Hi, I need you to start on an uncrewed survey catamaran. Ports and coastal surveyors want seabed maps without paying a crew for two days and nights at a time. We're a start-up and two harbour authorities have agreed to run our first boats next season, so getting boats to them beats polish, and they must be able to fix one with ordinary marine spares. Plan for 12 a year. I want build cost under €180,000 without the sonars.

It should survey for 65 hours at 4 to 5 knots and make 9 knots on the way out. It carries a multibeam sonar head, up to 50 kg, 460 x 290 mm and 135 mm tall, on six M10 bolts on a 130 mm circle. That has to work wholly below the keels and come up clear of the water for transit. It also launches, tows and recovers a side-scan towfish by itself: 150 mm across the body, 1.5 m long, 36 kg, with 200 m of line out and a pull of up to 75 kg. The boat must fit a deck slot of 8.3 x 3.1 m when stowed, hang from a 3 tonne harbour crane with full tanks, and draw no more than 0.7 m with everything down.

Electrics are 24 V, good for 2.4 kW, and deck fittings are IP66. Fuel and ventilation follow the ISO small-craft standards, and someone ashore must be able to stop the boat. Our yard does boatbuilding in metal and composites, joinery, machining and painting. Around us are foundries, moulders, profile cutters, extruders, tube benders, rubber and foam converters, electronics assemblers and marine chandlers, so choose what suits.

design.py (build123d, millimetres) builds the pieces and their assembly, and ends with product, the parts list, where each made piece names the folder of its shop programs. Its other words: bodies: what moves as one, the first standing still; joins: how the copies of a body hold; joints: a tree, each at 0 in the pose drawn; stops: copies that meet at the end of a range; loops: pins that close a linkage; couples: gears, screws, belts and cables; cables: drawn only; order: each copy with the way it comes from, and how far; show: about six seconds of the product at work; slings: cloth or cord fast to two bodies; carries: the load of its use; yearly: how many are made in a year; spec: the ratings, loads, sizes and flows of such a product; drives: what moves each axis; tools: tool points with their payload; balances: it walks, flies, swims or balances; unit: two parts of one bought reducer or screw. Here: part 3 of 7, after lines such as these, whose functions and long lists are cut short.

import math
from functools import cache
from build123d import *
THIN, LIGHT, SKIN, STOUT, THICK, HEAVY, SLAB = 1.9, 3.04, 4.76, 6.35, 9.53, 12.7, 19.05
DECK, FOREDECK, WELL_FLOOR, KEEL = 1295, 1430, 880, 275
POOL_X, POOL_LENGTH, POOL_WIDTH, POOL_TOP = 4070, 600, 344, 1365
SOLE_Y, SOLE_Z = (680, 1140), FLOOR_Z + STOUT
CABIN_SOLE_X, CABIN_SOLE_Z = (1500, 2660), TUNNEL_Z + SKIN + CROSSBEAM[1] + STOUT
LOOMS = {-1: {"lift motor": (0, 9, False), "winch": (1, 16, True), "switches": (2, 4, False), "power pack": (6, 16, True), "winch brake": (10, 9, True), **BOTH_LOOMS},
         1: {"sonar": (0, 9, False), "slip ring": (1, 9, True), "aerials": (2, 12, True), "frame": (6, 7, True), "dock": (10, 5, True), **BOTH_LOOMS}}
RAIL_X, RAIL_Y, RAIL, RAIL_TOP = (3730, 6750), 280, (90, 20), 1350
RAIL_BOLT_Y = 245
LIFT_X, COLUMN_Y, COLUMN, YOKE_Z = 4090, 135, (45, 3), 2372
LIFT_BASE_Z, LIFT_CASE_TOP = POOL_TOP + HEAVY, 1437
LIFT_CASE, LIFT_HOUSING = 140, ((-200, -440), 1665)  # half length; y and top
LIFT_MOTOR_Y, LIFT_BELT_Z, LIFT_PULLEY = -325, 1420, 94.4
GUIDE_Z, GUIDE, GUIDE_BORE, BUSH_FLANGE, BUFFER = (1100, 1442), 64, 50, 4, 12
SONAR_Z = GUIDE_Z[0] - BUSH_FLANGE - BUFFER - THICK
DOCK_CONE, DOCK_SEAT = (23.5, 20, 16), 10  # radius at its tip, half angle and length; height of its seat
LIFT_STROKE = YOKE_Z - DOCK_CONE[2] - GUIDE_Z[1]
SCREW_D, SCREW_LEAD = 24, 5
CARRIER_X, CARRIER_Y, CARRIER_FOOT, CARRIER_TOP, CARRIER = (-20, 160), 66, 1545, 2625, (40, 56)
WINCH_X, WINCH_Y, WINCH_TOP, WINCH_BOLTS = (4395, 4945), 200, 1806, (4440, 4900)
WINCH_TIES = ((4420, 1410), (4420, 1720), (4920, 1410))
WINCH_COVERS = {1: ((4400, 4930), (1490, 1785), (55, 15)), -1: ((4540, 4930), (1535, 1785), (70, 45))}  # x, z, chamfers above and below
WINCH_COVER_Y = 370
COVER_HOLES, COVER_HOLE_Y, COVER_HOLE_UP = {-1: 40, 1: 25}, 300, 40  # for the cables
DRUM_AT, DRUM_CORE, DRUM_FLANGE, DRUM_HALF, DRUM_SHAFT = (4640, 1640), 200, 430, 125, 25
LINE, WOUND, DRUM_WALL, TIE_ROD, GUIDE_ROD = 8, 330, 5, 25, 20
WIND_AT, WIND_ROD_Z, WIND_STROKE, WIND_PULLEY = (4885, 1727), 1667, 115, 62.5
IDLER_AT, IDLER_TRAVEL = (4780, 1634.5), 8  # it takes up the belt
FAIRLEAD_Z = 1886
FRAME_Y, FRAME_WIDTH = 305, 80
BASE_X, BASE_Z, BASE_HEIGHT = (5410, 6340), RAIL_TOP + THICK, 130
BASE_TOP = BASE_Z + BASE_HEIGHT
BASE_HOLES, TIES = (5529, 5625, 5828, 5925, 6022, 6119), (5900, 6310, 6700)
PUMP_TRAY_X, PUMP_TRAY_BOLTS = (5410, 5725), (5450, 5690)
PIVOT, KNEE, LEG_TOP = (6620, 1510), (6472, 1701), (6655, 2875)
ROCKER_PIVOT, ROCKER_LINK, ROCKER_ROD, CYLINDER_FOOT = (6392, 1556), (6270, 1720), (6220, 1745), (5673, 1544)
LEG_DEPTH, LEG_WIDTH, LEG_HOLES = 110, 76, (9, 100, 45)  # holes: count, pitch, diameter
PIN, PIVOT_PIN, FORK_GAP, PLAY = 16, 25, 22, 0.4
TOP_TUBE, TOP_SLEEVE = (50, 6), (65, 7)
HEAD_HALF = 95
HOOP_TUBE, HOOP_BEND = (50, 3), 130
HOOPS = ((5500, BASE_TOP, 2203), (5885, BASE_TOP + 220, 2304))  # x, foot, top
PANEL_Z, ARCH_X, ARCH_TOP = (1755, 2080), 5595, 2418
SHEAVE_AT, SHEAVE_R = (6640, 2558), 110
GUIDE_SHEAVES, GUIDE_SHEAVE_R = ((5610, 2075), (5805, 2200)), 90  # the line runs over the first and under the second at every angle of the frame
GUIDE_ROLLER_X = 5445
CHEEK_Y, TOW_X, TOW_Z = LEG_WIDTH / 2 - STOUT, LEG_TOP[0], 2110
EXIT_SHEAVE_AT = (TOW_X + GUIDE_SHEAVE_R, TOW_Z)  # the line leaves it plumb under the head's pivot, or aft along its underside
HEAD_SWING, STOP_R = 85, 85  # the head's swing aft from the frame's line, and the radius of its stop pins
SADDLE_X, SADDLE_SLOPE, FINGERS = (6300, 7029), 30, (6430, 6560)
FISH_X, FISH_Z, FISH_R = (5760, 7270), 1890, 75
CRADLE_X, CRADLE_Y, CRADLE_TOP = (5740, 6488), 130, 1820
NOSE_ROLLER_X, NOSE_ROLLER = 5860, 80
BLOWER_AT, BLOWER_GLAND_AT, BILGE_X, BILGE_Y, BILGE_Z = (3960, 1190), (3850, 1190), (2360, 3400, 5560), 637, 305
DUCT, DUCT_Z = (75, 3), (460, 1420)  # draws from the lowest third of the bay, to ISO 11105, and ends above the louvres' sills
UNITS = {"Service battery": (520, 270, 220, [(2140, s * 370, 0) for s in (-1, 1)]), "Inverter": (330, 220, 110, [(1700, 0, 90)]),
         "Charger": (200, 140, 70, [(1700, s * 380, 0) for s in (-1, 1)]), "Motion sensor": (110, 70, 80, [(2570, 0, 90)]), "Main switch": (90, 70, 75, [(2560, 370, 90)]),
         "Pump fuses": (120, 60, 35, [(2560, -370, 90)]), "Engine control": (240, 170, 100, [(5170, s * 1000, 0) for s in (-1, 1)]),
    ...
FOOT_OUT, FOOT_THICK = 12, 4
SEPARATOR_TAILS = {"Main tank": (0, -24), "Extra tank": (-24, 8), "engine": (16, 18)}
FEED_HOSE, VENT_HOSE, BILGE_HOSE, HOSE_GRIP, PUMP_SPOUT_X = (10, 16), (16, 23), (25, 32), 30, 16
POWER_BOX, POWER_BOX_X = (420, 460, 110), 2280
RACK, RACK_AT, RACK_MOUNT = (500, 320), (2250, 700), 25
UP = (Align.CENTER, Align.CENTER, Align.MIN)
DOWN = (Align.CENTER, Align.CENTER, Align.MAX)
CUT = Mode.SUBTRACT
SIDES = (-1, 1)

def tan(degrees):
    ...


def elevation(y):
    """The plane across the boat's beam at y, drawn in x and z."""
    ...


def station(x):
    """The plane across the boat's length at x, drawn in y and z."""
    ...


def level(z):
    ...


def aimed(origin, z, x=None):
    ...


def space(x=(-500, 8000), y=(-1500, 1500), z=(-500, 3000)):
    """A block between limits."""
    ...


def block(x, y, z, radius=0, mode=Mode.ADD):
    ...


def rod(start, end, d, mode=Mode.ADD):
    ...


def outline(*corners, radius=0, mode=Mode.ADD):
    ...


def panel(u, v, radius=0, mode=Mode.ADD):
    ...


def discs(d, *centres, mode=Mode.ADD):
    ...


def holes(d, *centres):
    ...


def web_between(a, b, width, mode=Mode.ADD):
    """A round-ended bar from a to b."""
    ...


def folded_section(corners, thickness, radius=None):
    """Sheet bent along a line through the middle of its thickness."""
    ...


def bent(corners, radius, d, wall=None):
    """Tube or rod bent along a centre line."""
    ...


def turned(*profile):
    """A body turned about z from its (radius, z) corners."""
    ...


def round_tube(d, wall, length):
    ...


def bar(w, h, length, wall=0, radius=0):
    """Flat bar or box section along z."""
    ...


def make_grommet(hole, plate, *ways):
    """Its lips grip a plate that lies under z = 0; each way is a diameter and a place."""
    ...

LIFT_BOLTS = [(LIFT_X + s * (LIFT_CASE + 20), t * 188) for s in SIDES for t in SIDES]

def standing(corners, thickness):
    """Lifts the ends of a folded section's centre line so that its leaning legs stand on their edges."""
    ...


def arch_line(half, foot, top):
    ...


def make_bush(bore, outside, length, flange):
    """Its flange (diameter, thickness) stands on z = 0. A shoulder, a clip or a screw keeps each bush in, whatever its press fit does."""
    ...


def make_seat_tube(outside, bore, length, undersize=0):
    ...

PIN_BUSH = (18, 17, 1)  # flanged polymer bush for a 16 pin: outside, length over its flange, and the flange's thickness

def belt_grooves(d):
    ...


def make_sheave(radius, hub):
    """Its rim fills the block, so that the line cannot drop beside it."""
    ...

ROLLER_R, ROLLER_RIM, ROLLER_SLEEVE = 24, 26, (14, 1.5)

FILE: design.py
def make_cover_end(corners):
    with BuildPart() as end:
        with BuildSketch(Plane.YZ):
            outline(*corners)
        extrude(amount=THIN)
    return end.part


def make_cover_wrap(corners, length, screws=None):
    """A strip folded through (y, z) corners, from x = 0; screws: the place of a sketch and its holes."""
    with BuildPart() as wrap:
        with BuildSketch(Plane.YZ):
            folded_section(corners, THIN)
        extrude(amount=length)
        with BuildSketch(screws[0]):
            discs(6.6, *screws[1])
        extrude(amount=5, both=True, mode=CUT)
    return wrap.part


# ---------------------------------------------------------------- sonar lifter, about the axis of its screw

COLUMNS = [(0, s * COLUMN_Y) for s in SIDES]
LIFT_SPOTS = [(x - LIFT_X, y) for x, y in LIFT_BOLTS]
CASE_SCREWS, CASE_WINDOW = [(s * (LIFT_CASE + 20), y) for s in SIDES for y in (-120, -40, 40, 120)], (100, 90)
HOUSING_SCREWS = [(s * 100, LIFT_HOUSING[0][1] - 18) for s in SIDES]
NUT_SCREWS = [(50 * math.cos(a), 50 * math.sin(a)) for a in (math.radians(45 + 90 * k) for k in range(4))]
MOTOR_POSTS = [(s * 70, LIFT_MOTOR_Y + t * 45) for s in SIDES for t in SIDES]
MOTOR_SCREWS = [(s * 22, t * 22) for s in SIDES for t in SIDES]
SONAR_SCREWS = [(65 * math.cos(a), 65 * math.sin(a)) for a in (math.radians(60 * k) for k in range(6))]
YOKE, YOKE_CORNER, YOKE_TAP, CROSS_HOLE = (70, 350, 30), 12, 18, 10.5
SWITCH_Z, NUT_BEARING, BUSH_SCREW = 1250, (35, 72, 27), 20
NUT_SEAT_Z = LIFT_BASE_Z + 8
CARRIER_SCREWS = [(CARRIER_X[0] + CARRIER[0] / 2 + 10, CARRIER_Y + s * 16) for s in SIDES]


def make_lifter_base():
    with BuildPart() as base:
        with BuildSketch(level(POOL_TOP)):
            panel((-LIFT_CASE - 36, LIFT_CASE + 36), (LIFT_HOUSING[0][1] - 32, 210), 10)
            holes(GUIDE + 0.2, *COLUMNS)
            holes(86.4, (0, 0))
            holes(9, *LIFT_SPOTS)
            holes(6, *CASE_SCREWS, *HOUSING_SCREWS, *NUT_SCREWS)
            web_between((105, -396), (105, -387), 11, CUT)  # cable ways
            holes(11, (105, -60))
        extrude(amount=HEAVY)
    return base.part


def make_guide_tube():
    with BuildPart() as guide:
        r, length = GUIDE / 2, GUIDE_Z[1] - GUIDE_Z[0]
        add(turned((28, 0), (r, 0), (r, length), (28, length), (27.5, length - 0.5), (27.5, length - 45), (GUIDE_BORE / 2, length - 45), (GUIDE_BORE / 2, 45), (27.5, 45), (27.5, 0.5)))
        rod((0, 0, SWITCH_Z - GUIDE_Z[0]), (40, 0, SWITCH_Z - GUIDE_Z[0]), 12, CUT)
        for z in (BUSH_SCREW, length - BUSH_SCREW):
            rod((0, 0, z), (40, 0, z), 4, CUT)
    return guide.part


def make_column_bush():
    with BuildPart() as bush:
        add(make_bush(COLUMN[0] + 0.2, 55, 40, (GUIDE, BUSH_FLANGE)))
        rod((0, 0, -BUSH_SCREW), (40, 0, -BUSH_SCREW), 4.2, CUT)
    return bush.part


def cone_radius(up):
    return DOCK_CONE[0] + up * tan(DOCK_CONE[1])


def make_docking_bush():
    """The screw draws the column's cone into its mouth, so that the lowered sonar has no play there, and 0.1 at the lower bush: 0.02 degrees."""
    r, press = COLUMN[0] / 2 + 0.3, 27.54
    with BuildPart() as bush:
        add(turned((r, -39), (r + 0.5, -40), (press - 1, -40), (press, -38.5), (press, 0), (GUIDE / 2, 0), (GUIDE / 2, DOCK_SEAT), (cone_radius(DOCK_SEAT), DOCK_SEAT),
                   (r, (r - DOCK_CONE[0]) / tan(DOCK_CONE[1]))))
        rod((0, 0, -BUSH_SCREW), (40, 0, -BUSH_SCREW), 4.2, CUT)
    return bush.part


def make_docking_cone():
    r, length = COLUMN[0] / 2 + 0.05, DOCK_CONE[2]
    return turned((r, 0), (cone_radius(0), 0), (cone_radius(length - 2), length - 2), (cone_radius(length - 2), length), (r + 0.5, length), (r, length - 0.5))


def make_proximity_switch():
    """The port one sees a hole only when the lifter is fully up, the starboard one only when it is fully down."""
    return turned((0, 0), (6, 0), (6, 45), (4, 50), (0, 50))


def make_nut_housing():
    bore, width = NUT_BEARING[1] / 2 - 0.005, NUT_BEARING[2]
    with BuildPart() as housing:
        add(turned((bore + 0.5, 0), (58, 0), (58, -8), (43, -8), (43, -37), (42, -38), (31, -38), (31, -width), (bore, -width), (bore, -0.5)))
        with Locations(*NUT_SCREWS):
            Cylinder(3.3, 20, mode=CUT)
    return housing.part


def make_bearing_cap():
    with BuildPart() as cap:
        with BuildSketch():
            Circle(58)
            holes(62, (0, 0))
            holes(6.6, *NUT_SCREWS)
        extrude(amount=SKIN)
    return cap.part


def make_lift_nut():
    """Supplied turned to this drawing. Its collar and a circlip take the thrust both ways."""
    r, under = SCREW_D / 2 + 0.05, -NUT_BEARING[2]
    return turned((r, under - 5), (17.5, under - 5), (17.5, under - 1.6), (16.5, under - 1.6), (16.5, under), (17.51, under), (17.51, 0), (22, 0), (22, 12.3), (17.5, 12.3), (17.5, 45), (r, 45))


def make_lift_screw():
    with BuildPart() as screw:
        rod((0, 0, 1300), (0, 0, YOKE_Z + YOKE[2]), SCREW_D)
        rod((-20, 0, YOKE_Z + YOKE[2] / 2), (20, 0, YOKE_Z + YOKE[2] / 2), CROSS_HOLE, CUT)
    return screw.part


def make_column():
    """Ground tube. Its two target holes lie on opposite sides, and the starboard column is turned half round."""
    with BuildPart() as column:
        add(round_tube(*COLUMN, YOKE_Z + YOKE[2] - SONAR_Z - THICK).moved(Pos(0, 0, SONAR_Z + THICK)))
        rod((-30, 0, YOKE_Z + YOKE[2] / 2), (30, 0, YOKE_Z + YOKE[2] / 2), CROSS_HOLE, CUT)
        for z, x in ((SWITCH_Z, 30), (SWITCH_Z + LIFT_STROKE, -30)):
            rod((0, 0, z), (x, 0, z), 16, CUT)
    return column.part


YOKE_BORES = [(0, -COLUMN_Y, COLUMN[0] + 0.5), (0, 0, SCREW_D + 0.2), (0, COLUMN_Y, COLUMN[0] + 0.5)]


def make_yoke():
    with BuildPart() as yoke:
        with BuildSketch():
            RectangleRounded(*YOKE[:2], YOKE_CORNER)
            for x, y, d in YOKE_BORES:
                holes(d, (x, y))
        extrude(amount=-YOKE[2])
        with Locations(*CARRIER_SCREWS):
            Cylinder(2.5, YOKE_TAP, align=DOWN, mode=CUT)
        for _, y, _ in YOKE_BORES:
            rod((-40, y, -YOKE[2] / 2), (40, y, -YOKE[2] / 2), CROSS_HOLE, CUT)
    return yoke.part


def make_buffer():
    return round_tube(68, 11.4, BUFFER)


def make_sonar_flange():
    with BuildPart() as flange:
        with BuildSketch(level(SONAR_Z)):
            Circle(80)
            web_between((0, 18 - COLUMN_Y), (0, COLUMN_Y - 18), 84)
            holes(11, *SONAR_SCREWS)
            holes(30, *COLUMNS)
        extrude(amount=THICK)
    return flange.part


def make_sonar():
    with BuildPart() as sonar:
        block((-230, 230), (-70, 70), (-135, -20), 30)
        block((60, 200), (-145, 145), (-130, -25), 28)
        rod((0, 0, -40), (0, 0, 0), 160)
        with Locations(*SONAR_SCREWS):
            Cylinder(5, 22, align=DOWN, mode=CUT)
    return sonar.part


def make_motor_plate():
    with BuildPart() as plate:
        with BuildSketch(level(LIFT_CASE_TOP)):
            RectangleRounded(166, 116, 10)
            holes(30, (0, 0))
            holes(6.6, *MOTOR_SCREWS)
            for x, y in MOTOR_POSTS:  # to tension the belt
                web_between((x, y - LIFT_MOTOR_Y - 4), (x, y - LIFT_MOTOR_Y + 4), 6.6, CUT)
        extrude(amount=STOUT)
    return plate.part


def make_lift_motor():
    with BuildPart() as motor:
        add(turned((7.05, 30), (7.05, 0), (40, 0), (40, 70), (37, 72), (37, 172), (28, 175), (28, 200), (0, 200), (0, 30)))
        with Locations(*MOTOR_SCREWS):
            Cylinder(3, 14, align=UP, mode=CUT)
    return motor.part


def make_lift_motor_shaft():
    with BuildPart() as shaft:
        rod((0, 0, -46), (0, 0, 29.9), 14)
        block((6, 8), (-7, 7), (-46, -10), mode=CUT)  # the flat for the set screw
    return shaft.part


def make_belt_case():
    x, top, foot = LIFT_CASE + LIGHT / 2, LIFT_CASE_TOP + LIGHT / 2, LIFT_BASE_Z + LIGHT / 2
    with BuildPart() as case:
        with BuildSketch(elevation(202)):
            folded_section([(-x - 32, foot), (-x, foot), (-x, top), (x, top), (x, foot), (x + 32, foot)], LIGHT, 3.2)
        extrude(amount=202 - LIFT_HOUSING[0][0])
        with BuildSketch():
            discs(GUIDE + 2, *COLUMNS)
            RectangleRounded(*CASE_WINDOW, 8)
            discs(9, *LIFT_SPOTS)
            discs(6.6, *CASE_SCREWS)
        extrude(amount=2000, mode=CUT)
    return case.part


def make_case_end():
    with BuildPart() as end:
        with BuildSketch(elevation(202 + LIGHT)):
            panel((-LIFT_CASE - LIGHT, LIFT_CASE + LIGHT), (LIFT_BASE_Z, LIFT_CASE_TOP + LIGHT))
        extrude(amount=LIGHT)
    return end.part


def housing_corners():
    (near, far), top = LIFT_HOUSING
    return [(near - 1.2, LIFT_CASE_TOP + LIGHT), (near - 1.2, top), (far + 40, top), (far, top - 32), (far, LIFT_BASE_Z + THIN / 2)]


def make_motor_housing():
    corners = housing_corners()
    return make_cover_wrap([*corners, (corners[-1][0] - 30, corners[-1][1])], 2 * LIFT_CASE, (level(LIFT_BASE_Z), [(x + LIFT_CASE, y) for x, y in HOUSING_SCREWS]))


HOUSING_END_SCREWS, HOUSING_CLEAT = [(y, LIFT_BASE_Z + 14) for y in (-270, -347)], (12, 25, 117)


def make_housing_end():
    corners = housing_corners()
    with BuildPart() as end:
        add(make_cover_end([(corners[0][0] + 1, LIFT_BASE_Z), (corners[0][0] + 1, corners[1][1]), *corners[2:4], (corners[4][0], LIFT_BASE_Z)]))
        for y, z in HOUSING_END_SCREWS:
            rod((-1, y, z), (5, y, z), 5.5, CUT)
    return end.part


def make_housing_cleat():
    """Along z, which lies to starboard from its port end."""
    with BuildPart() as cleat:
        add(bar(*HOUSING_CLEAT))
        for y, z in HOUSING_END_SCREWS:
            at = Vector(0, LIFT_BASE_Z + HOUSING_CLEAT[1] / 2 - z, y - HOUSING_END_SCREWS[1][0] + 20)
            rod(at - Vector(10, 0), at + Vector(10, 0), 5, CUT)
    return cleat.part


def make_carrier_bracket():
    x, z = CARRIER_X[1] - CARRIER[0] / 2 - SKIN / 2, LIFT_CASE_TOP + LIGHT + SKIN / 2
    with BuildPart() as bracket:
        with BuildSketch(Plane.XZ):
            folded_section([(x - 60, z), (x, z), (x, CARRIER_FOOT + 45)], SKIN)
        extrude(amount=CARRIER[1] / 2, both=True)
        for y in (-20, 20):
            rod((x - 5, y, CARRIER_FOOT + 25), (x + 5, y, CARRIER_FOOT + 25), 5.5, CUT)
    return bracket.part


def make_cable_carrier():
    (near, far), (deep, wide) = CARRIER_X, CARRIER
    radius, yoke = (far - near) / 2, YOKE_Z + YOKE[2]
    spring = CARRIER_TOP - radius - deep / 2
    with BuildPart() as carrier:
        for depth, width, mode in ((deep, wide, Mode.ADD), (deep - 12, 26, CUT)):
            with BuildSketch(Plane.XZ):
                discs(2 * radius + depth, (near + radius, spring))
                holes(2 * radius - depth, (near + radius, spring))
                panel((near - deep, far + deep), (0, spring), mode=CUT)
                panel((near - depth / 2, near + depth / 2), (yoke, spring))
                panel((far - depth / 2, far + depth / 2), (CARRIER_FOOT, spring))
            extrude(amount=width / 2, both=True, mode=mode)
        with BuildSketch(Plane.XZ):  # the gaps between the links' crossbars
            for z in range(CARRIER_FOOT + 60, int(spring) - 10, 38):
                for s in SIDES:
                    panel((far + s * deep / 2 - 7, far + s * deep / 2 + 7), (z, z + 16))
            with Locations((near + radius, spring)):
                with PolarLocations(radius + deep / 2, 8, 11.25, 180):
                    Rectangle(15, 20)
        extrude(amount=wide / 2 - 7, both=True, mode=CUT)
        block((near - 12, near + 14), (0, wide), (yoke + 25, spring + 10), mode=CUT)  # the cable's way out
        for s in SIDES:
            block((near + deep / 2 - 3, near + deep / 2 + 18), (0, s * wide / 2), (yoke, yoke + 4))
            rod((CARRIER_SCREWS[0][0], s * 16, yoke), (CARRIER_SCREWS[0][0], s * 16, yoke + 4), 5.5, CUT)
            rod((far - deep / 2, s * 20, CARRIER_FOOT + 25), (far - deep / 2 + 12, s * 20, CARRIER_FOOT + 25), 5, CUT)
    return carrier.part


# ---------------------------------------------------------------- winch

WINCH_OUT, BEARING_6005 = WINCH_Y + STOUT, (25, 47, 12)
HOUSING_DEPTH, WINCH_BELT_Y = 20, 238
# At the drive's peak of 260 N m, the key bears 96 MPa on its flank and each of the port hub's two crossed pins 87 MPa in the shaft
DRUM_BOLT_Y, SECOND_BOLT_Y = 162, 147
KEY, KEY_Y, KEYWAY_DEPTH = (8, 7, 80), -300, (4, 3.3)  # DIN 6885 A for a 25 shaft; its keyway's depth in shaft and hub
BEARING_SCREWS = [(34 * math.cos(a), 34 * math.sin(a)) for a in (math.radians(90 + 120 * k) for k in range(3))]
GEAR_SCREWS = [(s * 46, t * 46) for s in SIDES for t in SIDES]
SLIP_RING_SCREWS = [(s * -22, s * 62) for s in SIDES]
COVER_POSTS = {1: ((4480, 1600), (4800, 1560)), -1: ((4562, 1690), (4870, 1598))}
CARRIAGE_SCREWS = [(s * 12, WIND_AT[1] + 26) for s in SIDES]
DEAD_END_Y, DEAD_END_R, FAIRLEAD_GAP = 70, 62, 40  # where the line enters the core, and its termination on the flange
DEAD_END_HOLE, TERMINATION = 30, (25, 36)  # the termination's length inside and outside the flange's face
ROLLERS = ((-4, FAIRLEAD_Z - 30), (-22, FAIRLEAD_Z + 22))


def about_drum(spots):
    return [(DRUM_AT[0] + x, DRUM_AT[1] + z) for x, z in spots]


def on_axle(at, y, way=1):
    """A place on an axle across the boat, its z pointing to starboard or, with way -1, to port."""
    return aimed((at[0], y, at[1]), (0, way, 0), (1, 0, 0))


def at_beam(point, y=0):
    return [point[0], y, point[1]]


def make_winch_side(side):
    y = side * (WINCH_Y + STOUT / 2)
    with BuildPart() as plate:
        with BuildSketch(station(WINCH_X[0])):
            folded_section([(y + side * 34, WINCH_TOP - STOUT / 2), (y, WINCH_TOP - STOUT / 2), (y, RAIL_TOP + STOUT / 2), (side * 325, RAIL_TOP + STOUT / 2)], STOUT, 10)
        extrude(amount=WINCH_X[1] - WINCH_X[0])
        with BuildSketch(elevation(y)):
            discs(34, DRUM_AT)
            discs(6.6, *about_drum(BEARING_SCREWS))
            discs(11, *WINCH_TIES, (WIND_AT[0], WIND_ROD_Z))
            discs(22, WIND_AT)
            if side < 0:
                discs(9, *about_drum(GEAR_SCREWS))
            else:
                discs(6, *about_drum(SLIP_RING_SCREWS))
                across = (Vector(WIND_AT) - Vector(DRUM_AT)).normalized().rotate(Axis.Z, 90) * IDLER_TRAVEL
                web_between(Vector(IDLER_AT) - across, Vector(IDLER_AT) + across, 10.5)
        extrude(amount=STOUT, both=True, mode=CUT)
        with BuildSketch(level(RAIL_TOP)):
            discs(11, *[(x, side * RAIL_BOLT_Y) for x in WINCH_BOLTS])
        extrude(amount=STOUT, mode=CUT)
    return plate.part


def make_tie_rod(d, half=WINCH_Y):
    with BuildPart() as tie:
        Cylinder(d / 2, 2 * half)
        for s in SIDES:
            rod((0, 0, s * half), (0, 0, s * (half - 28)), 10, CUT)
    return tie.part


def make_winch_guard():
    with BuildPart() as guard:
        with BuildSketch(station(WINCH_TIES[0][0] - TIE_ROD / 2)):
            panel((10 - WINCH_Y, WINCH_Y - 10), (WINCH_TIES[0][1] - 15, WINCH_TIES[1][1] + 15), 6)
            for y in range(-150, 151, 50):
                web_between((y, WINCH_TIES[0][1] + 50), (y, WINCH_TIES[1][1] - 50), 18, CUT)
        extrude(amount=-LIGHT)
    return guard.part


def make_bearing_housing():
    """A light fit, which leaves the bearing its play; the floor and the shaft's shoulder hold it."""
    bore, floor = BEARING_6005[1] / 2 - 0.005, HOUSING_DEPTH - BEARING_6005[2]
    with BuildPart() as housing:
        add(turned((20, 0), (45, 0), (45, HOUSING_DEPTH - 1), (44, HOUSING_DEPTH), (bore + 0.5, HOUSING_DEPTH), (bore, HOUSING_DEPTH - 0.5), (bore, floor), (20, floor)))
        with Locations(*BEARING_SCREWS):
            Cylinder(3, 3 * HOUSING_DEPTH, mode=CUT)
    return housing.part


def make_drum_core():
    with BuildPart() as core:
        add(round_tube(DRUM_CORE, DRUM_WALL, 2 * DRUM_HALF))
        rod((0, 0, DRUM_HALF + DEAD_END_Y), (0, -DRUM_CORE, DRUM_HALF + DEAD_END_Y), DEAD_END_HOLE, CUT)
    return core.part


def make_drum_flange():
    with BuildPart() as flange:
        with BuildSketch():
            Circle(DRUM_FLANGE / 2)
            Circle(25.1, mode=CUT)
            with PolarLocations(62, 4, 45):
                Circle(16, mode=CUT)
            holes(25, (0, -DEAD_END_R))
        extrude(amount=STOUT)
    return flange.part

def make_drum_hub():
    with BuildPart() as hub:
        add(make_seat_tube(50, DRUM_BAR + 0.25, 48))
        rod((-30, 0, DRUM_BOLT_Y - DRUM_HALF), (30, 0, DRUM_BOLT_Y - DRUM_HALF), 10, CUT)
        rod((0, -30, SECOND_BOLT_Y - DRUM_HALF), (0, 30, SECOND_BOLT_Y - DRUM_HALF), 10, CUT)
    return hub.part


DRUM_BAR, DRUM_SHAFT_Y = 30, (-350, 295)
KEY_PLACE = aimed((DRUM_SHAFT / 2 - KEYWAY_DEPTH[0], 0, KEY_Y), (1, 0, 0), (0, 0, 1))  # on the keyway's floor, in the shaft's own frame


def make_drum_key():
    width, height, length = KEY
    with BuildPart() as key:
        with BuildSketch():
            SlotOverall(length, width)
        extrude(amount=height)
    return key.part


def make_line_termination():
    """The line's aramid braid is spread and potted in its cone, and the cores pass on. Its shoulder bears on the flange, against the line's pull."""
    inner, outer = TERMINATION
    with BuildPart() as socket:
        add(turned((0, -inner), (12.5, -inner), (12.5, 0), (15, 0), (15, outer - 4), (11, outer), (0, outer)))
        with BuildSketch():
            RegularPolygon(16, 6, major_radius=False)
        extrude(amount=10)
        rod((0, 0, -inner), (0, 0, outer), LINE, CUT)
    return socket.part


def make_drum_shaft():
    seat, slide_fit, shoulder = DRUM_SHAFT / 2 + 0.006, DRUM_SHAFT / 2 - 0.01, WINCH_Y - HOUSING_DEPTH
    with BuildPart() as shaft:
        ends = [[(r, s * z) for r, z in ((0, abs(end)), (slide_fit - 1, abs(end)), (slide_fit, abs(end) - 1), (slide_fit, shoulder + 16), (seat, shoulder + 14), (seat, shoulder), (DRUM_BAR / 2, shoulder))]
                for s, end in zip(SIDES, DRUM_SHAFT_Y)]
        add(turned(*ends[0], *ends[1][::-1]))
        for y in (-DRUM_BOLT_Y, DRUM_BOLT_Y):
            rod((-20, 0, y), (20, 0, y), 10, CUT)
        rod((0, -20, -SECOND_BOLT_Y), (0, 20, -SECOND_BOLT_Y), 10, CUT)
        add(make_drum_key().moved(KEY_PLACE), mode=CUT)
        # The line's core goes in by the starboard cross hole, and out to the slip ring
        add(turned((0, DRUM_BOLT_Y - 9.6), (6, DRUM_BOLT_Y - 6), (6, DRUM_SHAFT_Y[1]), (0, DRUM_SHAFT_Y[1])), mode=CUT)
    return shaft.part


def make_cross_pin(length):
    """ISO 8752 slotted spring pin, drawn 0.2 over its hole of 10. Its spring keeps it tight under a reversing load."""
    with BuildPart() as pin:
        add(turned((3.1, 0), (4.7, 0), (5.1, 2), (5.1, length - 2), (4.7, length), (3.1, length)))
        block((-6, 0), (-0.5, 0.5), (0, length), mode=CUT)
    return pin.part


def make_tow_line():
    """The line as it lies wound on the drum."""
    turns = 2 * DRUM_HALF // LINE
    ridges = [(WOUND / 2 - 2.5 * (k % 2 == 0), DRUM_HALF - 1 - k * LINE / 2) for k in range(2 * turns + 1)]
    return turned((DRUM_CORE / 2, DRUM_HALF - 1), *ridges, (DRUM_CORE / 2, ridges[-1][1]))


OUTPUT_WHEEL = (90, 50, 74)  # the gear's last wheel, on its hollow shaft: diameter, and z of its faces


def make_winch_motor():
    """About the drum's axis, z to port from the side plate: bevel gear, motor, brake and encoder."""
    with BuildPart() as motor:
        block((-60, 62), (-60, 118), (8, 114), 8)
        rod((60, 62, 62), (225, 62, 62), 104)
        rod((225, 62, 62), (275, 62, 62), 84)
        for x, y in GEAR_SCREWS:
            rod((x, y, 0), (x, y, 20), 22)
            rod((x, y, 0), (x, y, 18), 8, CUT)
        rod((0, 0, 0), (0, 0, 120), 42.1, CUT)
        rod((0, 0, OUTPUT_WHEEL[1] - 0.1), (0, 0, OUTPUT_WHEEL[2] + 0.1), OUTPUT_WHEEL[0] + 2, CUT)
    return motor.part


def make_winch_output():
    with BuildPart() as sleeve:
        rod((0, 0, 10), (0, 0, 145), 42)
        rod((0, 0, OUTPUT_WHEEL[1]), (0, 0, OUTPUT_WHEEL[2]), OUTPUT_WHEEL[0])
        rod((0, 0, 10), (0, 0, 145), DRUM_SHAFT + 0.04, CUT)
        block((0, DRUM_SHAFT / 2 + KEYWAY_DEPTH[1]), (-KEY[0] / 2, KEY[0] / 2), (0, 150), mode=CUT)
    return sleeve.part


def make_slip_ring():
    with BuildPart() as ring:
        add(turned((20.1, 62), (40, 62), (40, 130), (0, 130), (0, 100), (20.1, 100)))
        for x, z in SLIP_RING_SCREWS:
            block((x - 9, x + 9), (-z + math.copysign(14, z), -z + math.copysign(18, z)), (0, 70))
            block((x - 9, x + 9), (-z - math.copysign(10, z), -z + math.copysign(18, z)), (0, 4))
            block((x - 9, x + 9), (-z + math.copysign(14, z), -z + math.copysign(40, z)), (64, 70))
            rod((x, -z, 0), (x, -z, 4), 6.6, CUT)
    return ring.part


def make_slip_ring_rotor():
    with BuildPart() as rotor:
        add(round_tube(40, 7.5, 52))
        rod((0, 0, 6), (30, 0, 6), 6, CUT)
    return rotor.part


def make_wind_screw():
    """Its crossed grooves are not drawn"""
    shoulder = WINCH_Y - 3 - PLAY
    with BuildPart() as screw:
        add(turned((0, -215), (8, -215), (8, -shoulder), (11, -shoulder), (11, shoulder), (8, shoulder), (8, 250), (0, 250)))
        block((7, 9), (-8, 8), (214, 250), mode=CUT)  # the flat for the set screw
    return screw.part


def make_wind_bush():
    return make_bush(16.2, 22, 9, (28, 3))


IDLER_GRIP = WINCH_BELT_Y + 13 - WINCH_Y


def make_idler_wheel():
    with BuildPart() as wheel:
        add(round_tube(WIND_PULLEY, (WIND_PULLEY - 20.1) / 2, 19).moved(Pos(0, 0, -9.5)))
        extrude(belt_grooves(WIND_PULLEY), amount=10, both=True, mode=CUT)
    return wheel.part


def make_idler_spindle():
    foot = WINCH_OUT - WINCH_BELT_Y
    return turned((5.25, foot), (16, foot), (16, -9.7), (10, -9.7), (10, 9.7), (14, 9.7), (14, 13), (5.25, 13))


def make_wind_belt():
    with BuildPart() as belt:
        for d, mode in ((WIND_PULLEY + 4.6, Mode.ADD), (WIND_PULLEY + 0.06, CUT)):
            with BuildSketch(elevation(WINCH_BELT_Y)):
                outline(DRUM_AT, IDLER_AT, WIND_AT)
                offset(amount=d / 2)
            extrude(amount=7.5, both=True, mode=mode)
    return belt.part


def make_wind_nut():
    with BuildPart() as nut:
        block((-22, 22), (-FAIRLEAD_GAP / 2, FAIRLEAD_GAP / 2), (WIND_ROD_Z - 22, WIND_AT[1] + 38))
        for z, d in ((WIND_AT[1], 22.1), (WIND_ROD_Z, GUIDE_ROD + 0.15)):
            rod((0, -30, z), (0, 30, z), d, CUT)
        for x, z in CARRIAGE_SCREWS:
            rod((x, -30, z), (x, 30, z), 6, CUT)
    return nut.part


def make_fairlead_cheek():
    with BuildPart() as cheek:
        with BuildSketch(Plane.XZ):
            outline((-22, WIND_AT[1] + 14), (22, WIND_AT[1] + 14), (26, FAIRLEAD_Z - 25), (-4, FAIRLEAD_Z + 54), (-52, FAIRLEAD_Z + 38), (-30, FAIRLEAD_Z - 40), radius=8)
            holes(6.6, *CARRIAGE_SCREWS)
            holes(10.5, *ROLLERS)
        extrude(amount=SKIN / 2, both=True)
    return cheek.part


def winch_cover_corners(side):
    _, (low, high), (above_, below) = WINCH_COVERS[side]
    y = WINCH_COVER_Y - THIN / 2
    return [(side * v, z) for v, z in ((WINCH_OUT, high), (y - above_, high), (y, high - above_), (y, low + below), (y - below, low), (WINCH_OUT, low))]


def make_winch_cover(side):
    fore, aft = WINCH_COVERS[side][0]
    return make_cover_wrap(winch_cover_corners(side), aft - fore, (elevation(side * WINCH_COVER_Y), [(x - fore, z) for x, z in COVER_POSTS[side]]))


COVER_WAYS = {"winch": (-1, -6), "winch brake": (-1, 10), "slip ring": (1, 0)}  # side, and y from the middle of its hole


def cover_hole(side, x, way=None):
    return (x, side * COVER_HOLE_Y + (COVER_WAYS[way][1] if way else 0), WINCH_COVERS[side][1][0] + COVER_HOLE_UP)


def make_cover_grommet(side):
    return make_grommet(COVER_HOLES[side], 2, *[(LOOMS[side][name][1], (y, 0)) for name, (s, y) in COVER_WAYS.items() if s == side])


def make_winch_cover_front(side):
    return make_cover_end(winch_cover_corners(side))


def make_winch_cover_back(side):
    with BuildPart() as end:
        add(make_winch_cover_front(side))
        rod(cover_hole(side, -1), cover_hole(side, 5), COVER_HOLES[side], CUT)
    return end.part


# ---------------------------------------------------------------- stern frame; each side is drawn about its own centre plane

FORK_GRIP, BASE_GRIP = FORK_GAP + 2 * THICK, FRAME_WIDTH + 2 * THICK
BASE_WALL, BASE_CORNER, PIVOT_BOSS, ROCKER_BOSS = 5, 6, 45, 32
GUIDE_GAP = FORK_GRIP - 2 * STOUT
SLEEVE_Y, SLEEVE_BOLT_Y = (HEAD_HALF + BUSH_FLANGE + 2 * PLAY, FRAME_Y + LEG_WIDTH / 2), 190
PUMP_FEET = [(x, s * 180) for s in SIDES for x in (5470, 5660)]
CRADLE_SCREWS = [(x, CRADLE_Y - 36) for x in TIES[:2]]
LEG_AXIS = (Vector(LEG_TOP) - Vector(PIVOT)).normalized()
LEG_STRIPS = {"front": (-1, 400), "back": (1, 50)}  # side of the leg, and where it starts along it
LEG_LENGTH, LEG_CAP = (Vector(LEG_TOP) - Vector(PIVOT)).length, 40
POST_SECTION, POST_LENGTH = (FRAME_WIDTH, HOOPS[1][1] - BASE_TOP), 150


def on_leg(along, aft=0):
    return Vector(PIVOT) + LEG_AXIS * along + Vector(LEG_AXIS.Y, -LEG_AXIS.X) * aft


def make_tie(cradle):
    """The middle of the pivot tie is cranked forward, clear of the towfish's nose as the frame swings."""
    with BuildPart() as tie:
        with BuildSketch(level(RAIL_TOP)):
            if cradle:
                panel((-40, 40), (-360, 360), 6)
                holes(8, *[(0, s * CRADLE_SCREWS[0][1]) for s in SIDES])
            else:
                outline(*[(x, s * y) for s in SIDES for x, y in ((-200, 250), (-40, 360), (40, 360), (40, 215), (-120, 150))[::s]], radius=6)
            holes(11, (0, -RAIL_BOLT_Y), (0, RAIL_BOLT_Y))
        extrude(amount=THICK)
    return tie.part


def make_pump_tray():
    with BuildPart() as tray:
        with BuildSketch(level(RAIL_TOP)):
            panel(PUMP_TRAY_X, (-360, 360), 6)
            holes(11, *[(x, s * RAIL_BOLT_Y) for x in PUMP_TRAY_BOLTS for s in SIDES])
            holes(8, *PUMP_FEET)
        extrude(amount=THICK)
    return tray.part


def make_power_pack():
    with BuildPart() as pack:
        with BuildSketch(station(5430)):
            panel((-165, 165), (BASE_Z, 1645))
            fillet(vertices().group_by(Axis.Y)[-1], 70)
        extrude(amount=280)
        block((5450, 5680), (-195, 195), (BASE_Z, BASE_Z + 6))
        rod((5385, -70, 1470), (5430, -70, 1470), 40)
        for x, y in PUMP_FEET:
            rod((x, y, BASE_Z), (x, y, BASE_Z + 6), 9, CUT)
    return pack.part


def make_base_beam():
    with BuildPart() as beam:
        add(bar(FRAME_WIDTH, BASE_HEIGHT, BASE_X[1] - BASE_X[0], BASE_WALL, BASE_CORNER))
        for x in BASE_HOLES:
            rod((-50, 0, x - BASE_X[0]), (50, 0, x - BASE_X[0]), 50, CUT)
    return beam.part


def make_beam_end():
    with BuildPart() as end:
        with BuildSketch():
            RectangleRounded(FRAME_WIDTH, BASE_HEIGHT, BASE_CORNER)
            SlotOverall(80, 36, rotation=90, mode=CUT)
        extrude(amount=-SKIN)
    return end.part


def make_pivot_lug():
    with BuildPart() as lug:
        with BuildSketch(Plane.XZ):
            outline((6290, BASE_Z), (6725, BASE_Z), (6725, 1440), (6660, 1530), (6580, 1530), (6520, 1485), (6470, 1485), (6422, 1575), (6360, 1575), (6290, BASE_TOP))
            discs(92, PIVOT)
            discs(74, ROCKER_PIVOT)
            holes(PIVOT_PIN, PIVOT)
            holes(PIN, ROCKER_PIVOT)
            holes(34, *[(x, 1425) for x in (6375, 6455, 6535)], (6660, 1425))
        extrude(amount=THICK / 2, both=True)
    return lug.part


def make_cylinder_lug():
    x, z = CYLINDER_FOOT
    with BuildPart() as lug:
        with BuildSketch(Plane.XZ):
            outline((x - 70, BASE_TOP), (x + 45, BASE_TOP), (x + 24, z + 26), (x - 50, z + 26))
            holes(PIN, CYLINDER_FOOT)
        extrude(amount=THICK / 2, both=True)
    return lug.part


def make_leg_side():
    count, pitch, d = LEG_HOLES
    with BuildPart() as side:
        with BuildSketch(Plane.XZ):
            web_between(PIVOT, LEG_TOP, LEG_DEPTH)
            outline(on_leg(20, -50), Vector(KNEE) + Vector(-24, -18), Vector(KNEE) + Vector(-26, 15), on_leg(400, -LEG_DEPTH / 2), on_leg(400))
            discs(60, KNEE)
            holes(d, *[on_leg(LEG_LENGTH - 130 - k * pitch) for k in range(count)])
            holes(PIVOT_BOSS + 0.1, PIVOT)
            holes(TOP_SLEEVE[0] + 0.1, LEG_TOP)
            holes(PIN, KNEE)
        extrude(amount=STOUT / 2, both=True)
    return side.part


def make_leg_strip(name):
    aft, start = LEG_STRIPS[name]
    at = on_leg(start, aft * (LEG_DEPTH / 2 - SKIN / 2))
    with BuildPart() as strip:
        with BuildSketch(Plane((at.X, 0, at.Y), x_dir=(LEG_AXIS.X, 0, LEG_AXIS.Y), z_dir=(LEG_AXIS.Y, 0, -LEG_AXIS.X))):
            panel((0, LEG_LENGTH - LEG_CAP - start), (-CHEEK_Y, CHEEK_Y))
        extrude(amount=SKIN / 2, both=True)
    return strip.part


def make_leg_cap():
    half = LEG_DEPTH / 2 - SKIN / 2
    with BuildPart() as cap:
        with BuildSketch(Plane.XZ):
            folded_section([on_leg(LEG_LENGTH + along, aft) for along, aft in ((-LEG_CAP, -half), (half, -half), (half, half), (-LEG_CAP, half))], SKIN, half - SKIN - 0.5)
        extrude(amount=CHEEK_Y, both=True)
    return cap.part


def make_pivot_boss():
    return make_seat_tube(PIVOT_BOSS, 32, LEG_WIDTH)


def make_pivot_bush():
    return make_bush(PIVOT_PIN + 0.2, 32, 22, (PIVOT_BOSS - 1, (FRAME_WIDTH - LEG_WIDTH) / 2 - PLAY))


def make_pivot_pin():
    r = PIVOT_PIN / 2 - 0.02
    return turned((0, 6), (17, 6), (18, 5), (18, 0), (r, 0), (r, 1 - BASE_GRIP), (r - 1, -BASE_GRIP), (5, -BASE_GRIP), (5, 28 - BASE_GRIP), (0, 28 - BASE_GRIP))


def make_pin_cap():
    return round_tube(38, 13.5, SKIN)


def make_rocker():
    with BuildPart() as rocker:
        with BuildSketch(Plane.XZ):
            web_between(ROCKER_PIVOT, ROCKER_LINK, 58)
            web_between(ROCKER_LINK, ROCKER_ROD, 48)
            outline(ROCKER_PIVOT, ROCKER_LINK, Vector(ROCKER_ROD) + Vector(-12, -20), Vector(ROCKER_PIVOT) + Vector(-60, 20))
            holes(ROCKER_BOSS + 0.1, ROCKER_PIVOT)
            holes(PIN, ROCKER_LINK, ROCKER_ROD)
        extrude(amount=THICK / 2, both=True)
    return rocker.part


ROCKER_BOSS_LENGTH, LINK_BOSS_LENGTH = (width - 2 * (PLAY + PIN_BUSH[2]) for width in (FRAME_WIDTH, 2 * CHEEK_Y))


def make_rocker_boss(undersize=0):
    return make_seat_tube(ROCKER_BOSS, PIN_BUSH[0], ROCKER_BOSS_LENGTH, undersize)


def make_link_boss(undersize=0):
    """Fills the leg's width, so that its pin is not bent."""
    return make_seat_tube(ROCKER_BOSS, PIN_BUSH[0], LINK_BOSS_LENGTH, undersize)


def make_frame_link():
    with BuildPart() as link:
        with BuildSketch(Plane.XZ):
            web_between(ROCKER_LINK, KNEE, 44)
            discs(60, KNEE)
            holes(PIN_BUSH[0], ROCKER_LINK)
            holes(ROCKER_BOSS + 0.1, KNEE)
        extrude(amount=SLAB / 2, both=True)
    return link.part


def make_top_sleeve():
    with BuildPart() as sleeve:
        add(round_tube(*TOP_SLEEVE, SLEEVE_Y[1] - SLEEVE_Y[0]))
        rod((-40, 0, SLEEVE_BOLT_Y - SLEEVE_Y[0]), (40, 0, SLEEVE_BOLT_Y - SLEEVE_Y[0]), CROSS_HOLE, CUT)
    return sleeve.part


def make_top_tube():
    with BuildPart() as tube:
        add(round_tube(*TOP_TUBE, 2 * SLEEVE_Y[1]).moved(Pos(0, 0, -SLEEVE_Y[1])))
        for s in SIDES:
            rod((-40, 0, s * SLEEVE_BOLT_Y), (40, 0, s * SLEEVE_BOLT_Y), CROSS_HOLE, CUT)
    return tube.part


def make_hoop_post():
    return bar(*POST_SECTION, POST_LENGTH, BASE_WALL, BASE_CORNER)


def hoop_line(k):
    return arch_line(FRAME_Y, *HOOPS[k][1:])


def make_hoop(k):
    return bent(hoop_line(k), HOOP_BEND, *HOOP_TUBE)


def make_hoop_panel():
    low, high = PANEL_Z[0] + LIGHT / 2, PANEL_Z[1] - LIGHT / 2
    with BuildPart() as web:
        with BuildSketch(Plane.YZ):
            folded_section([(36, low), (0, low), (0, high), (36, high)], LIGHT)
        extrude(amount=(HOOPS[1][0] - HOOPS[0][0] - HOOP_TUBE[0]) / 2, both=True)
    return web.part


ARCH_AERIALS = (-184, 0, 184)


def make_antenna_arch():
    top = ARCH_TOP - STOUT / 2
    with BuildPart() as arch:
        with BuildSketch(Plane.YZ):
            folded_section(standing([(-FRAME_Y - 22, PANEL_Z[1]), (-250, top), (250, top), (FRAME_Y + 22, PANEL_Z[1])], STOUT), STOUT, 10)
        extrude(amount=45, both=True)
        with Locations(*[(0, y, top) for y in ARCH_AERIALS]):
            Cylinder(6, 20, mode=CUT)
    return arch.part


def line_heading(a, r_a, b, r_b):
    """Of the line from one wheel to the next, in radians; it passes under a wheel of negative radius."""
    return math.atan2(b[1] - a[1], b[0] - a[0]) + math.asin((r_b - r_a) / math.dist(a, b))


FAIRLEAD_EYE = (WIND_AT[0] - 13, FAIRLEAD_Z - 4)
LEAD_IN = line_heading(FAIRLEAD_EYE, 0, GUIDE_SHEAVES[0], GUIDE_SHEAVE_R)
# Two upright rollers take the level wind's fleet angle. About the point where the line passes between them, x runs along it and z up their axles.
GUIDE_EYE = Plane((GUIDE_ROLLER_X, 0, FAIRLEAD_EYE[1] + (GUIDE_ROLLER_X - FAIRLEAD_EYE[0]) * math.tan(LEAD_IN)),
                  x_dir=(math.cos(LEAD_IN), 0, math.sin(LEAD_IN)), z_dir=(-math.sin(LEAD_IN), 0, math.cos(LEAD_IN)))
GUIDE_ROLLERS, SHELF_BACK = [(0, s * (ROLLER_RIM + 0.5)) for s in SIDES], 32


def make_guide_shelf():
    with BuildPart() as shelf:
        with BuildSketch():
            panel((-24, SHELF_BACK), (-50, 50), 8)
            panel((0, SHELF_BACK + 30), (-GUIDE_GAP / 2, GUIDE_GAP / 2))
            holes(10.5, *GUIDE_ROLLERS)
        extrude(amount=STOUT / 2, both=True)
    return shelf.part


def make_guide_cheek():
    """Its aft edge stands 965 from the frame's pivot; the towfish's nose sweeps 947."""
    (fore, _, low), (aft, _, high) = HOOPS
    nose = [(p.X, p.Z) for p in (GUIDE_EYE.from_local_coords((SHELF_BACK, 0, z)) for z in (40, -50))]
    with BuildPart() as cheek:
        with BuildSketch(Plane.XZ):
            outline(*nose, (fore + 20, 1970), (fore + 200, 1970), (fore + 260, 2085), (aft - 45, 2085), (aft + 95, 2240), (aft + 70, high),
                    (aft - 60, high), (fore + 60, low), (fore - 42, low), radius=14)
            holes(HOOP_TUBE[0] + 0.1, (fore, low), (aft, high))
            holes(PIN, *GUIDE_SHEAVES)
            web_between((5660, 2185), (5750, 2200), 50, CUT)
        extrude(amount=STOUT / 2, both=True)
    return cheek.part


def make_guide_sheave():
    return make_sheave(GUIDE_SHEAVE_R, GUIDE_GAP - 2 * PLAY)


def make_cradle_wall(side):
    y, foot = side * (CRADLE_Y + SKIN / 2), BASE_Z + SKIN / 2
    with BuildPart() as wall:
        with BuildSketch(station(CRADLE_X[0])):
            folded_section([(side * (CRADLE_Y - 58), foot), (y, foot), (y, CRADLE_TOP - 26), (y + side * 26, CRADLE_TOP)], SKIN)
        extrude(amount=CRADLE_X[1] - CRADLE_X[0])
        with BuildSketch(level(BASE_Z)):
            discs(9, *[(x, side * v) for x, v in CRADLE_SCREWS])
        extrude(amount=SKIN, mode=CUT)
        rod(Vector(at_beam(NOSE_ROLLER_AT, y - SKIN)), Vector(at_beam(NOSE_ROLLER_AT, y + SKIN)), 11, CUT)
    return wall.part


NOSE_ROLLER_AT = (NOSE_ROLLER_X, FISH_Z - FISH_R - NOSE_ROLLER / 2 - 0.1)


def make_nose_roller():
    """The stowed towfish's nose lies on it, and rolls off it as the frame swings."""
    return round_tube(NOSE_ROLLER, (NOSE_ROLLER - GUIDE_ROD - 0.5) / 2, 2 * (CRADLE_Y - PLAY))


SADDLE_APEX = FISH_Z + (FISH_R + 0.1) / math.cos(math.radians(SADDLE_SLOPE))
HEAD_SLEEVE, HEAD_SLEEVE_BORE, HEAD_TOP = (80, 60), 55, 2935
FINGER = (30, 6, 215)
SADDLE_HALF, SADDLE_SLOT_X, CAP_HALF = 115, TOW_X - 40, 62
# Keepers close the grooves of the two sheaves, and one shields the cap's tongue
KEEPERS = [*[tuple(Vector(at) + Vector(r + LINE + ROLLER_SLEEVE[0] / 2 + 2, 0).rotate(Axis.Z, turn))[:2]
             for at, r, turn in ((SHEAVE_AT, SHEAVE_R, 45), (SHEAVE_AT, SHEAVE_R, 0), (EXIT_SHEAVE_AT, GUIDE_SHEAVE_R, 180))], (6598, 2728)]
LINER, LINER_X, LINER_Z, LINER_SCREWS = (22, 30, 8), (SADDLE_SLOT_X, SADDLE_X[1]), 1990, (6680, 6960)
DOCK_SWITCH, DOCK_SCREWS = ((6255, 6345), (1990, 2085)), ((6325, 2005), (6325, 2040))


def saddle_z(y, through=0):
    return SADDLE_APEX - y * tan(SADDLE_SLOPE) + through * SKIN / math.cos(math.radians(SADDLE_SLOPE))


def make_head_cheek():
    x, (hub_x, hub_z), sole = LEG_TOP[0], SHEAVE_AT, saddle_z(CHEEK_Y, 1)
    with BuildPart() as cheek:
        with BuildSketch(Plane.XZ):
            throat = (6790, 2120)
            outline((SADDLE_X[0], sole), (SADDLE_X[1], sole), (SADDLE_X[1] - 20, 2110), throat, (6775, 2400), (x + CAP_HALF, 2700), (x + CAP_HALF, HEAD_TOP - LIGHT),
                    (x - CAP_HALF, HEAD_TOP - LIGHT), (x - CAP_HALF, 2800), (x - 85, 2700), (6538, 2400), (6538, 2090), (SADDLE_X[0], 2062))
            fillet(vertices().sort_by_distance(throat)[0], 200)
            fillet([v for v in vertices() if math.dist((v.X, v.Y), throat) > 200], 18)
            discs(300, SHEAVE_AT)
            holes(HEAD_SLEEVE[0] + 0.1, LEG_TOP)
            holes(PIN, SHEAVE_AT, EXIT_SHEAVE_AT)
            holes(10.5, *KEEPERS)
            holes(6.6, *DOCK_SCREWS, *[(u, LINER_Z) for u in LINER_SCREWS])
            panel((x - 32, x + 12), (2742, 2782), 6, mode=CUT)
            for k in range(6):
                ray = Vector(0, 1).rotate(Axis.Z, 60 * k)
                web_between(Vector(SHEAVE_AT) + ray * 48, Vector(SHEAVE_AT) + ray * 88, 20, CUT)
            for u in (6600, 6665, 6730):
                for z in range(2150, 2360, 40):
                    web_between((u - 10, z + 8), (u + 10, z - 8), 13, CUT)
        extrude(amount=STOUT / 2, both=True)
    return cheek.part


def make_head_sleeve():
    out, seat = (d / 2 for d in HEAD_SLEEVE)
    ends = [[(r, HEAD_HALF + s * (HEAD_HALF - back)) for r, back in ((HEAD_SLEEVE_BORE / 2, 42), (seat, 42), (seat, 0.5), (seat + 0.5, 0), (out, 0))] for s in SIDES]
    return turned(*ends[0], *ends[1][::-1])


def make_head_bush():
    return make_bush(TOP_TUBE[0] + 0.6, HEAD_SLEEVE[1], 40, (76, BUSH_FLANGE))


def make_head_sheave(radius=SHEAVE_R):
    return make_sheave(radius, 2 * (CHEEK_Y - PLAY))


def make_liner():
    """Keeps the line off the edge of the saddle's slot when the boat turns."""
    with BuildPart() as liner:
        add(bar(*LINER[:2], LINER_X[1] - LINER_X[0], radius=LINER[2]))
        for x in LINER_SCREWS:
            rod((-20, 0, x - LINER_X[0]), (20, 0, x - LINER_X[0]), 6, CUT)
    return liner.part


def make_dock_switch():
    """Tells the controller that the towfish is home, before the winch pulls it tight."""
    (fore, _), (low, _) = DOCK_SWITCH
    with BuildPart() as switch:
        block(DOCK_SWITCH[0], (-CHEEK_Y, CHEEK_Y), DOCK_SWITCH[1], 3)
        rod((fore + 22, 0, low), (fore + 22, 0, FISH_Z + FISH_R + 6), 30)
        for x, z in DOCK_SCREWS:
            rod((x, -40, z), (x, 40, z), 6, CUT)
    return switch.part


STOP_PIN, STOP_PIN_AT, STOP_ARM_Y = 18, (LEG_TOP[0], LEG_TOP[1] - STOP_R), HEAD_HALF - THICK / 2
CAP_SCREWS = [(LEG_TOP[0] + t * 46, s * STOP_ARM_Y) for s in SIDES for t in SIDES]


def make_stop_arm():
    """Carries the cap, and the screw whose head is the stop pin."""
    (x, z), top = LEG_TOP, HEAD_TOP - LIGHT
    with BuildPart() as arm:
        with BuildSketch(Plane.XZ):
            outline((x - 56, top), (x - 56, z - 20), (x - 20, z - STOP_R - 18), (x + 20, z - STOP_R - 18), (x + 56, z - 20), (x + 56, top), radius=4)
            holes(HEAD_SLEEVE[0] + 0.1, LEG_TOP)
            holes(12.2, STOP_PIN_AT)
        extrude(amount=THICK / 2, both=True)
        with Locations(*[(u, 0, top) for u, _ in CAP_SCREWS[:2]]):
            Cylinder(2.5, 14, align=DOWN, mode=CUT)
    return arm.part


def make_stop_sector():
    """The line's pull holds the stowed head against one end of its slot; the other end keeps a trailing head clear of the line."""
    def arc(inset):
        return Edge.make_three_point_arc(*[Vector(LEG_TOP) + Vector(0, -STOP_R).rotate(Axis.Z, turn) for turn in (inset, HEAD_SWING / 2, HEAD_SWING - inset)])

    with BuildPart() as sector:
        with BuildSketch(Plane.XZ):
            discs(TOP_SLEEVE[0] + 26, LEG_TOP)
            SlotArc(arc(0), 48)
            outline(LEG_TOP, *[arc(-12) @ (k / 4) for k in range(5)])
            SlotArc(arc(math.degrees(0.19 / STOP_R)), STOP_PIN + 0.4, mode=CUT)
            holes(TOP_SLEEVE[0] + 0.1, LEG_TOP)
        extrude(amount=THICK / 2, both=True)
    return sector.part


def make_head_cap():
    x, top, half = CAP_HALF + LIGHT / 2, HEAD_TOP - LIGHT / 2, HEAD_HALF + 3
    skirt, tongue = top - 115, 2745
    with BuildPart() as cap:
        with BuildSketch(Plane.XZ):
            folded_section([(LEG_TOP[0] + u, z) for u, z in ((-x, tongue), (-x, top), (x, top), (x, skirt))], LIGHT)
        extrude(amount=half, both=True)
        with BuildSketch(station(LEG_TOP[0])):
            for s in SIDES:
                panel((s * (CHEEK_Y - 1.5), s * 2 * half), (tongue - 50, skirt), 25)
        extrude(amount=-2 * x, mode=CUT)
        with Locations(*[(u, v, top) for u, v in CAP_SCREWS]):
            Cylinder(2.75, 10, mode=CUT)
    return cap.part


def make_saddle():
    """Its slot is open aft, so that a streaming line meets nothing but the exit sheave."""
    with BuildPart() as saddle:
        with BuildSketch(station(SADDLE_X[0])):
            folded_section([(y, saddle_z(abs(y), 0.5)) for y in (-SADDLE_HALF, 0, SADDLE_HALF)], SKIN)
        extrude(amount=SADDLE_X[1] - SADDLE_X[0])
        with BuildSketch(station(SADDLE_SLOT_X)):
            outline((0, SADDLE_APEX - 40), (-26, SADDLE_APEX + 5), (26, SADDLE_APEX + 5))
        extrude(amount=SADDLE_X[1] - SADDLE_SLOT_X, mode=CUT)
    return saddle.part


def make_saddle_rib():
    inner, outer = LEG_WIDTH / 2, SADDLE_HALF - 4
    with BuildPart() as rib:
        with BuildSketch(Plane.YZ):
            outline((inner, saddle_z(inner, 1)), (outer, saddle_z(outer, 1)), (outer, saddle_z(outer, 1) + 10), (inner + 8, 2030), (inner, 2030))
        extrude(amount=SKIN / 2, both=True)
    return rib.part


def make_finger():
    return bar(*FINGER)


def make_towfish():
    nose, tail = FISH_X
    with BuildPart() as fish:
        with BuildSketch(Plane.XZ):
            with BuildLine():
                RadiusArc((0, nose), (FISH_R, nose + FISH_R), -FISH_R)
                Polyline((FISH_R, nose + FISH_R), (FISH_R, tail - 260), (30, tail - 10), (0, tail - 10), (0, nose))
            make_face()
        revolve(axis=Axis.Z)
        add(round_tube(340, 8, 135).moved(Pos(0, 0, tail - 135)) & space((-200, 70), (-200, 200), (0, 8000)))
        for turn in (-100, 0, 100):
            add(space((-165, -20), (-3, 3), (tail - 125, tail - 20)).moved(Rot(0, 0, turn)))
        block((-FISH_R - 40, -60), (-5, 5), (TOW_X - 22, TOW_X + 22))
        rod((0, 0, nose + 50), (0, 0, nose + 459), 2 * FISH_R - 10, CUT)  # its forebody floods, and it hangs level
        rod((0, 0, nose + 100), (FISH_R + 1, 0, nose + 100), 12, CUT)
    return fish.part


# ---------------------------------------------------------------- equipment under the covers

RACK_FEET = [(s * (RACK[0] / 2 - 20), t * (RACK[1] / 2 - 45)) for s in SIDES for t in SIDES]
BOX_POSTS, BOX_SCREWS = [(-10, s * 110) for s in SIDES], [(s * 195, t * 110) for s in SIDES for t in SIDES]
BOX_Z, RACK_Z = CABIN_SOLE_Z + THICK, FOREDECK + RACK_MOUNT + SKIN
CABIN_UNITS, BOX_UNITS = ("Service battery", "Inverter", "Charger", "Motion sensor", "Main switch", "Pump fuses", "Sonar interface", "Stop receiver"), ("Motor driver", "Contactor", "Fuse block")
HULL_UNITS, RACK_UNITS = ("Starter battery", "Engine control", "Extinguisher", "Water separator", "Bilge pump"), ("Computer", "Radio", "Network switch")


def feet(name):
    length, _, _, spots = UNITS[name]
    return [Vector(x, y) + Vector(s * (length / 2 + FOOT_OUT), 0).rotate(Axis.Z, turn) for x, y, turn in spots for s in SIDES]


def unit_places(name):
    racks = [Pos(RACK_AT[0], s * RACK_AT[1], RACK_Z) for s in SIDES]
    floors = {"Computer": racks, "Radio": racks[:1], "Network switch": racks[1:], "Bilge pump": [Pos(0, 0, BILGE_Z)], "Blower": [Pos(0, 0, DUCT_Z[1] + STOUT)]}
    floor = [Pos(0, 0, CABIN_SOLE_Z)] if name in CABIN_UNITS else [Pos(POWER_BOX_X, 0, BOX_Z)] if name in BOX_UNITS else floors.get(name, [Pos(0, 0, SOLE_Z)])
    return [base * Pos(x, y) * Rot(0, 0, turn) for base in floor for x, y, turn in UNITS[name][3]]


def unit_screws(*names):
    return [place * Pos(s * (UNITS[name][0] / 2 + FOOT_OUT), 0, FOOT_THICK) for name in names for place in unit_places(name) for s in SIDES]


def make_unit(name):
    """A bought unit's envelope, on two feet where its maker may give more"""
    length, width, height, _ = UNITS[name]
    with BuildPart() as unit:
        if length == width:
            add(turned((0, 0), (width / 2, 0), (width / 2, 0.7 * height), (0.4 * width, 0.75 * height), (0.4 * width, height), (0, height)))
        elif name == "Extinguisher":
            rod((-length / 2, 0, height - width / 2), (length / 2, 0, height - width / 2), width)
            block((-length / 2, length / 2), (-20, 20), (0, 20))
        else:
            with BuildSketch():
                RectangleRounded(length, width, 6)
            if "battery" in name or name in ("Contactor", "Fuse block", "Main switch", "Pump fuses"):
                extrude(amount=height - 10)
                with Locations(*[(s * 0.35 * length, 0, 0) for s in SIDES]):
                    Cylinder(8, height, align=UP)
            else:
                extrude(amount=height)
                with Locations((0, 0, height)), GridLocations(0, (width - 20) / 5, 1, 6):
                    Box(length, 4, 6, mode=CUT)
        with BuildSketch():
            SlotCenterToCenter(length + 2 * FOOT_OUT, 20)
            holes(6.6, *[(s * (length / 2 + FOOT_OUT), 0) for s in SIDES])
        extrude(amount=FOOT_THICK)
        if name == "Blower":
            Cylinder(0.34 * width, 3 * height, mode=CUT)
        for d, spot in {"Bilge pump": [(BILGE_HOSE[0], (PUMP_SPOUT_X, 0))], "Water separator": [(FEED_HOSE[0], at) for at in SEPARATOR_TAILS.values()]}.get(name, ()):
            add(round_tube(d, 2, HOSE_GRIP + 5).moved(Pos(*spot, height)))
    return unit.part
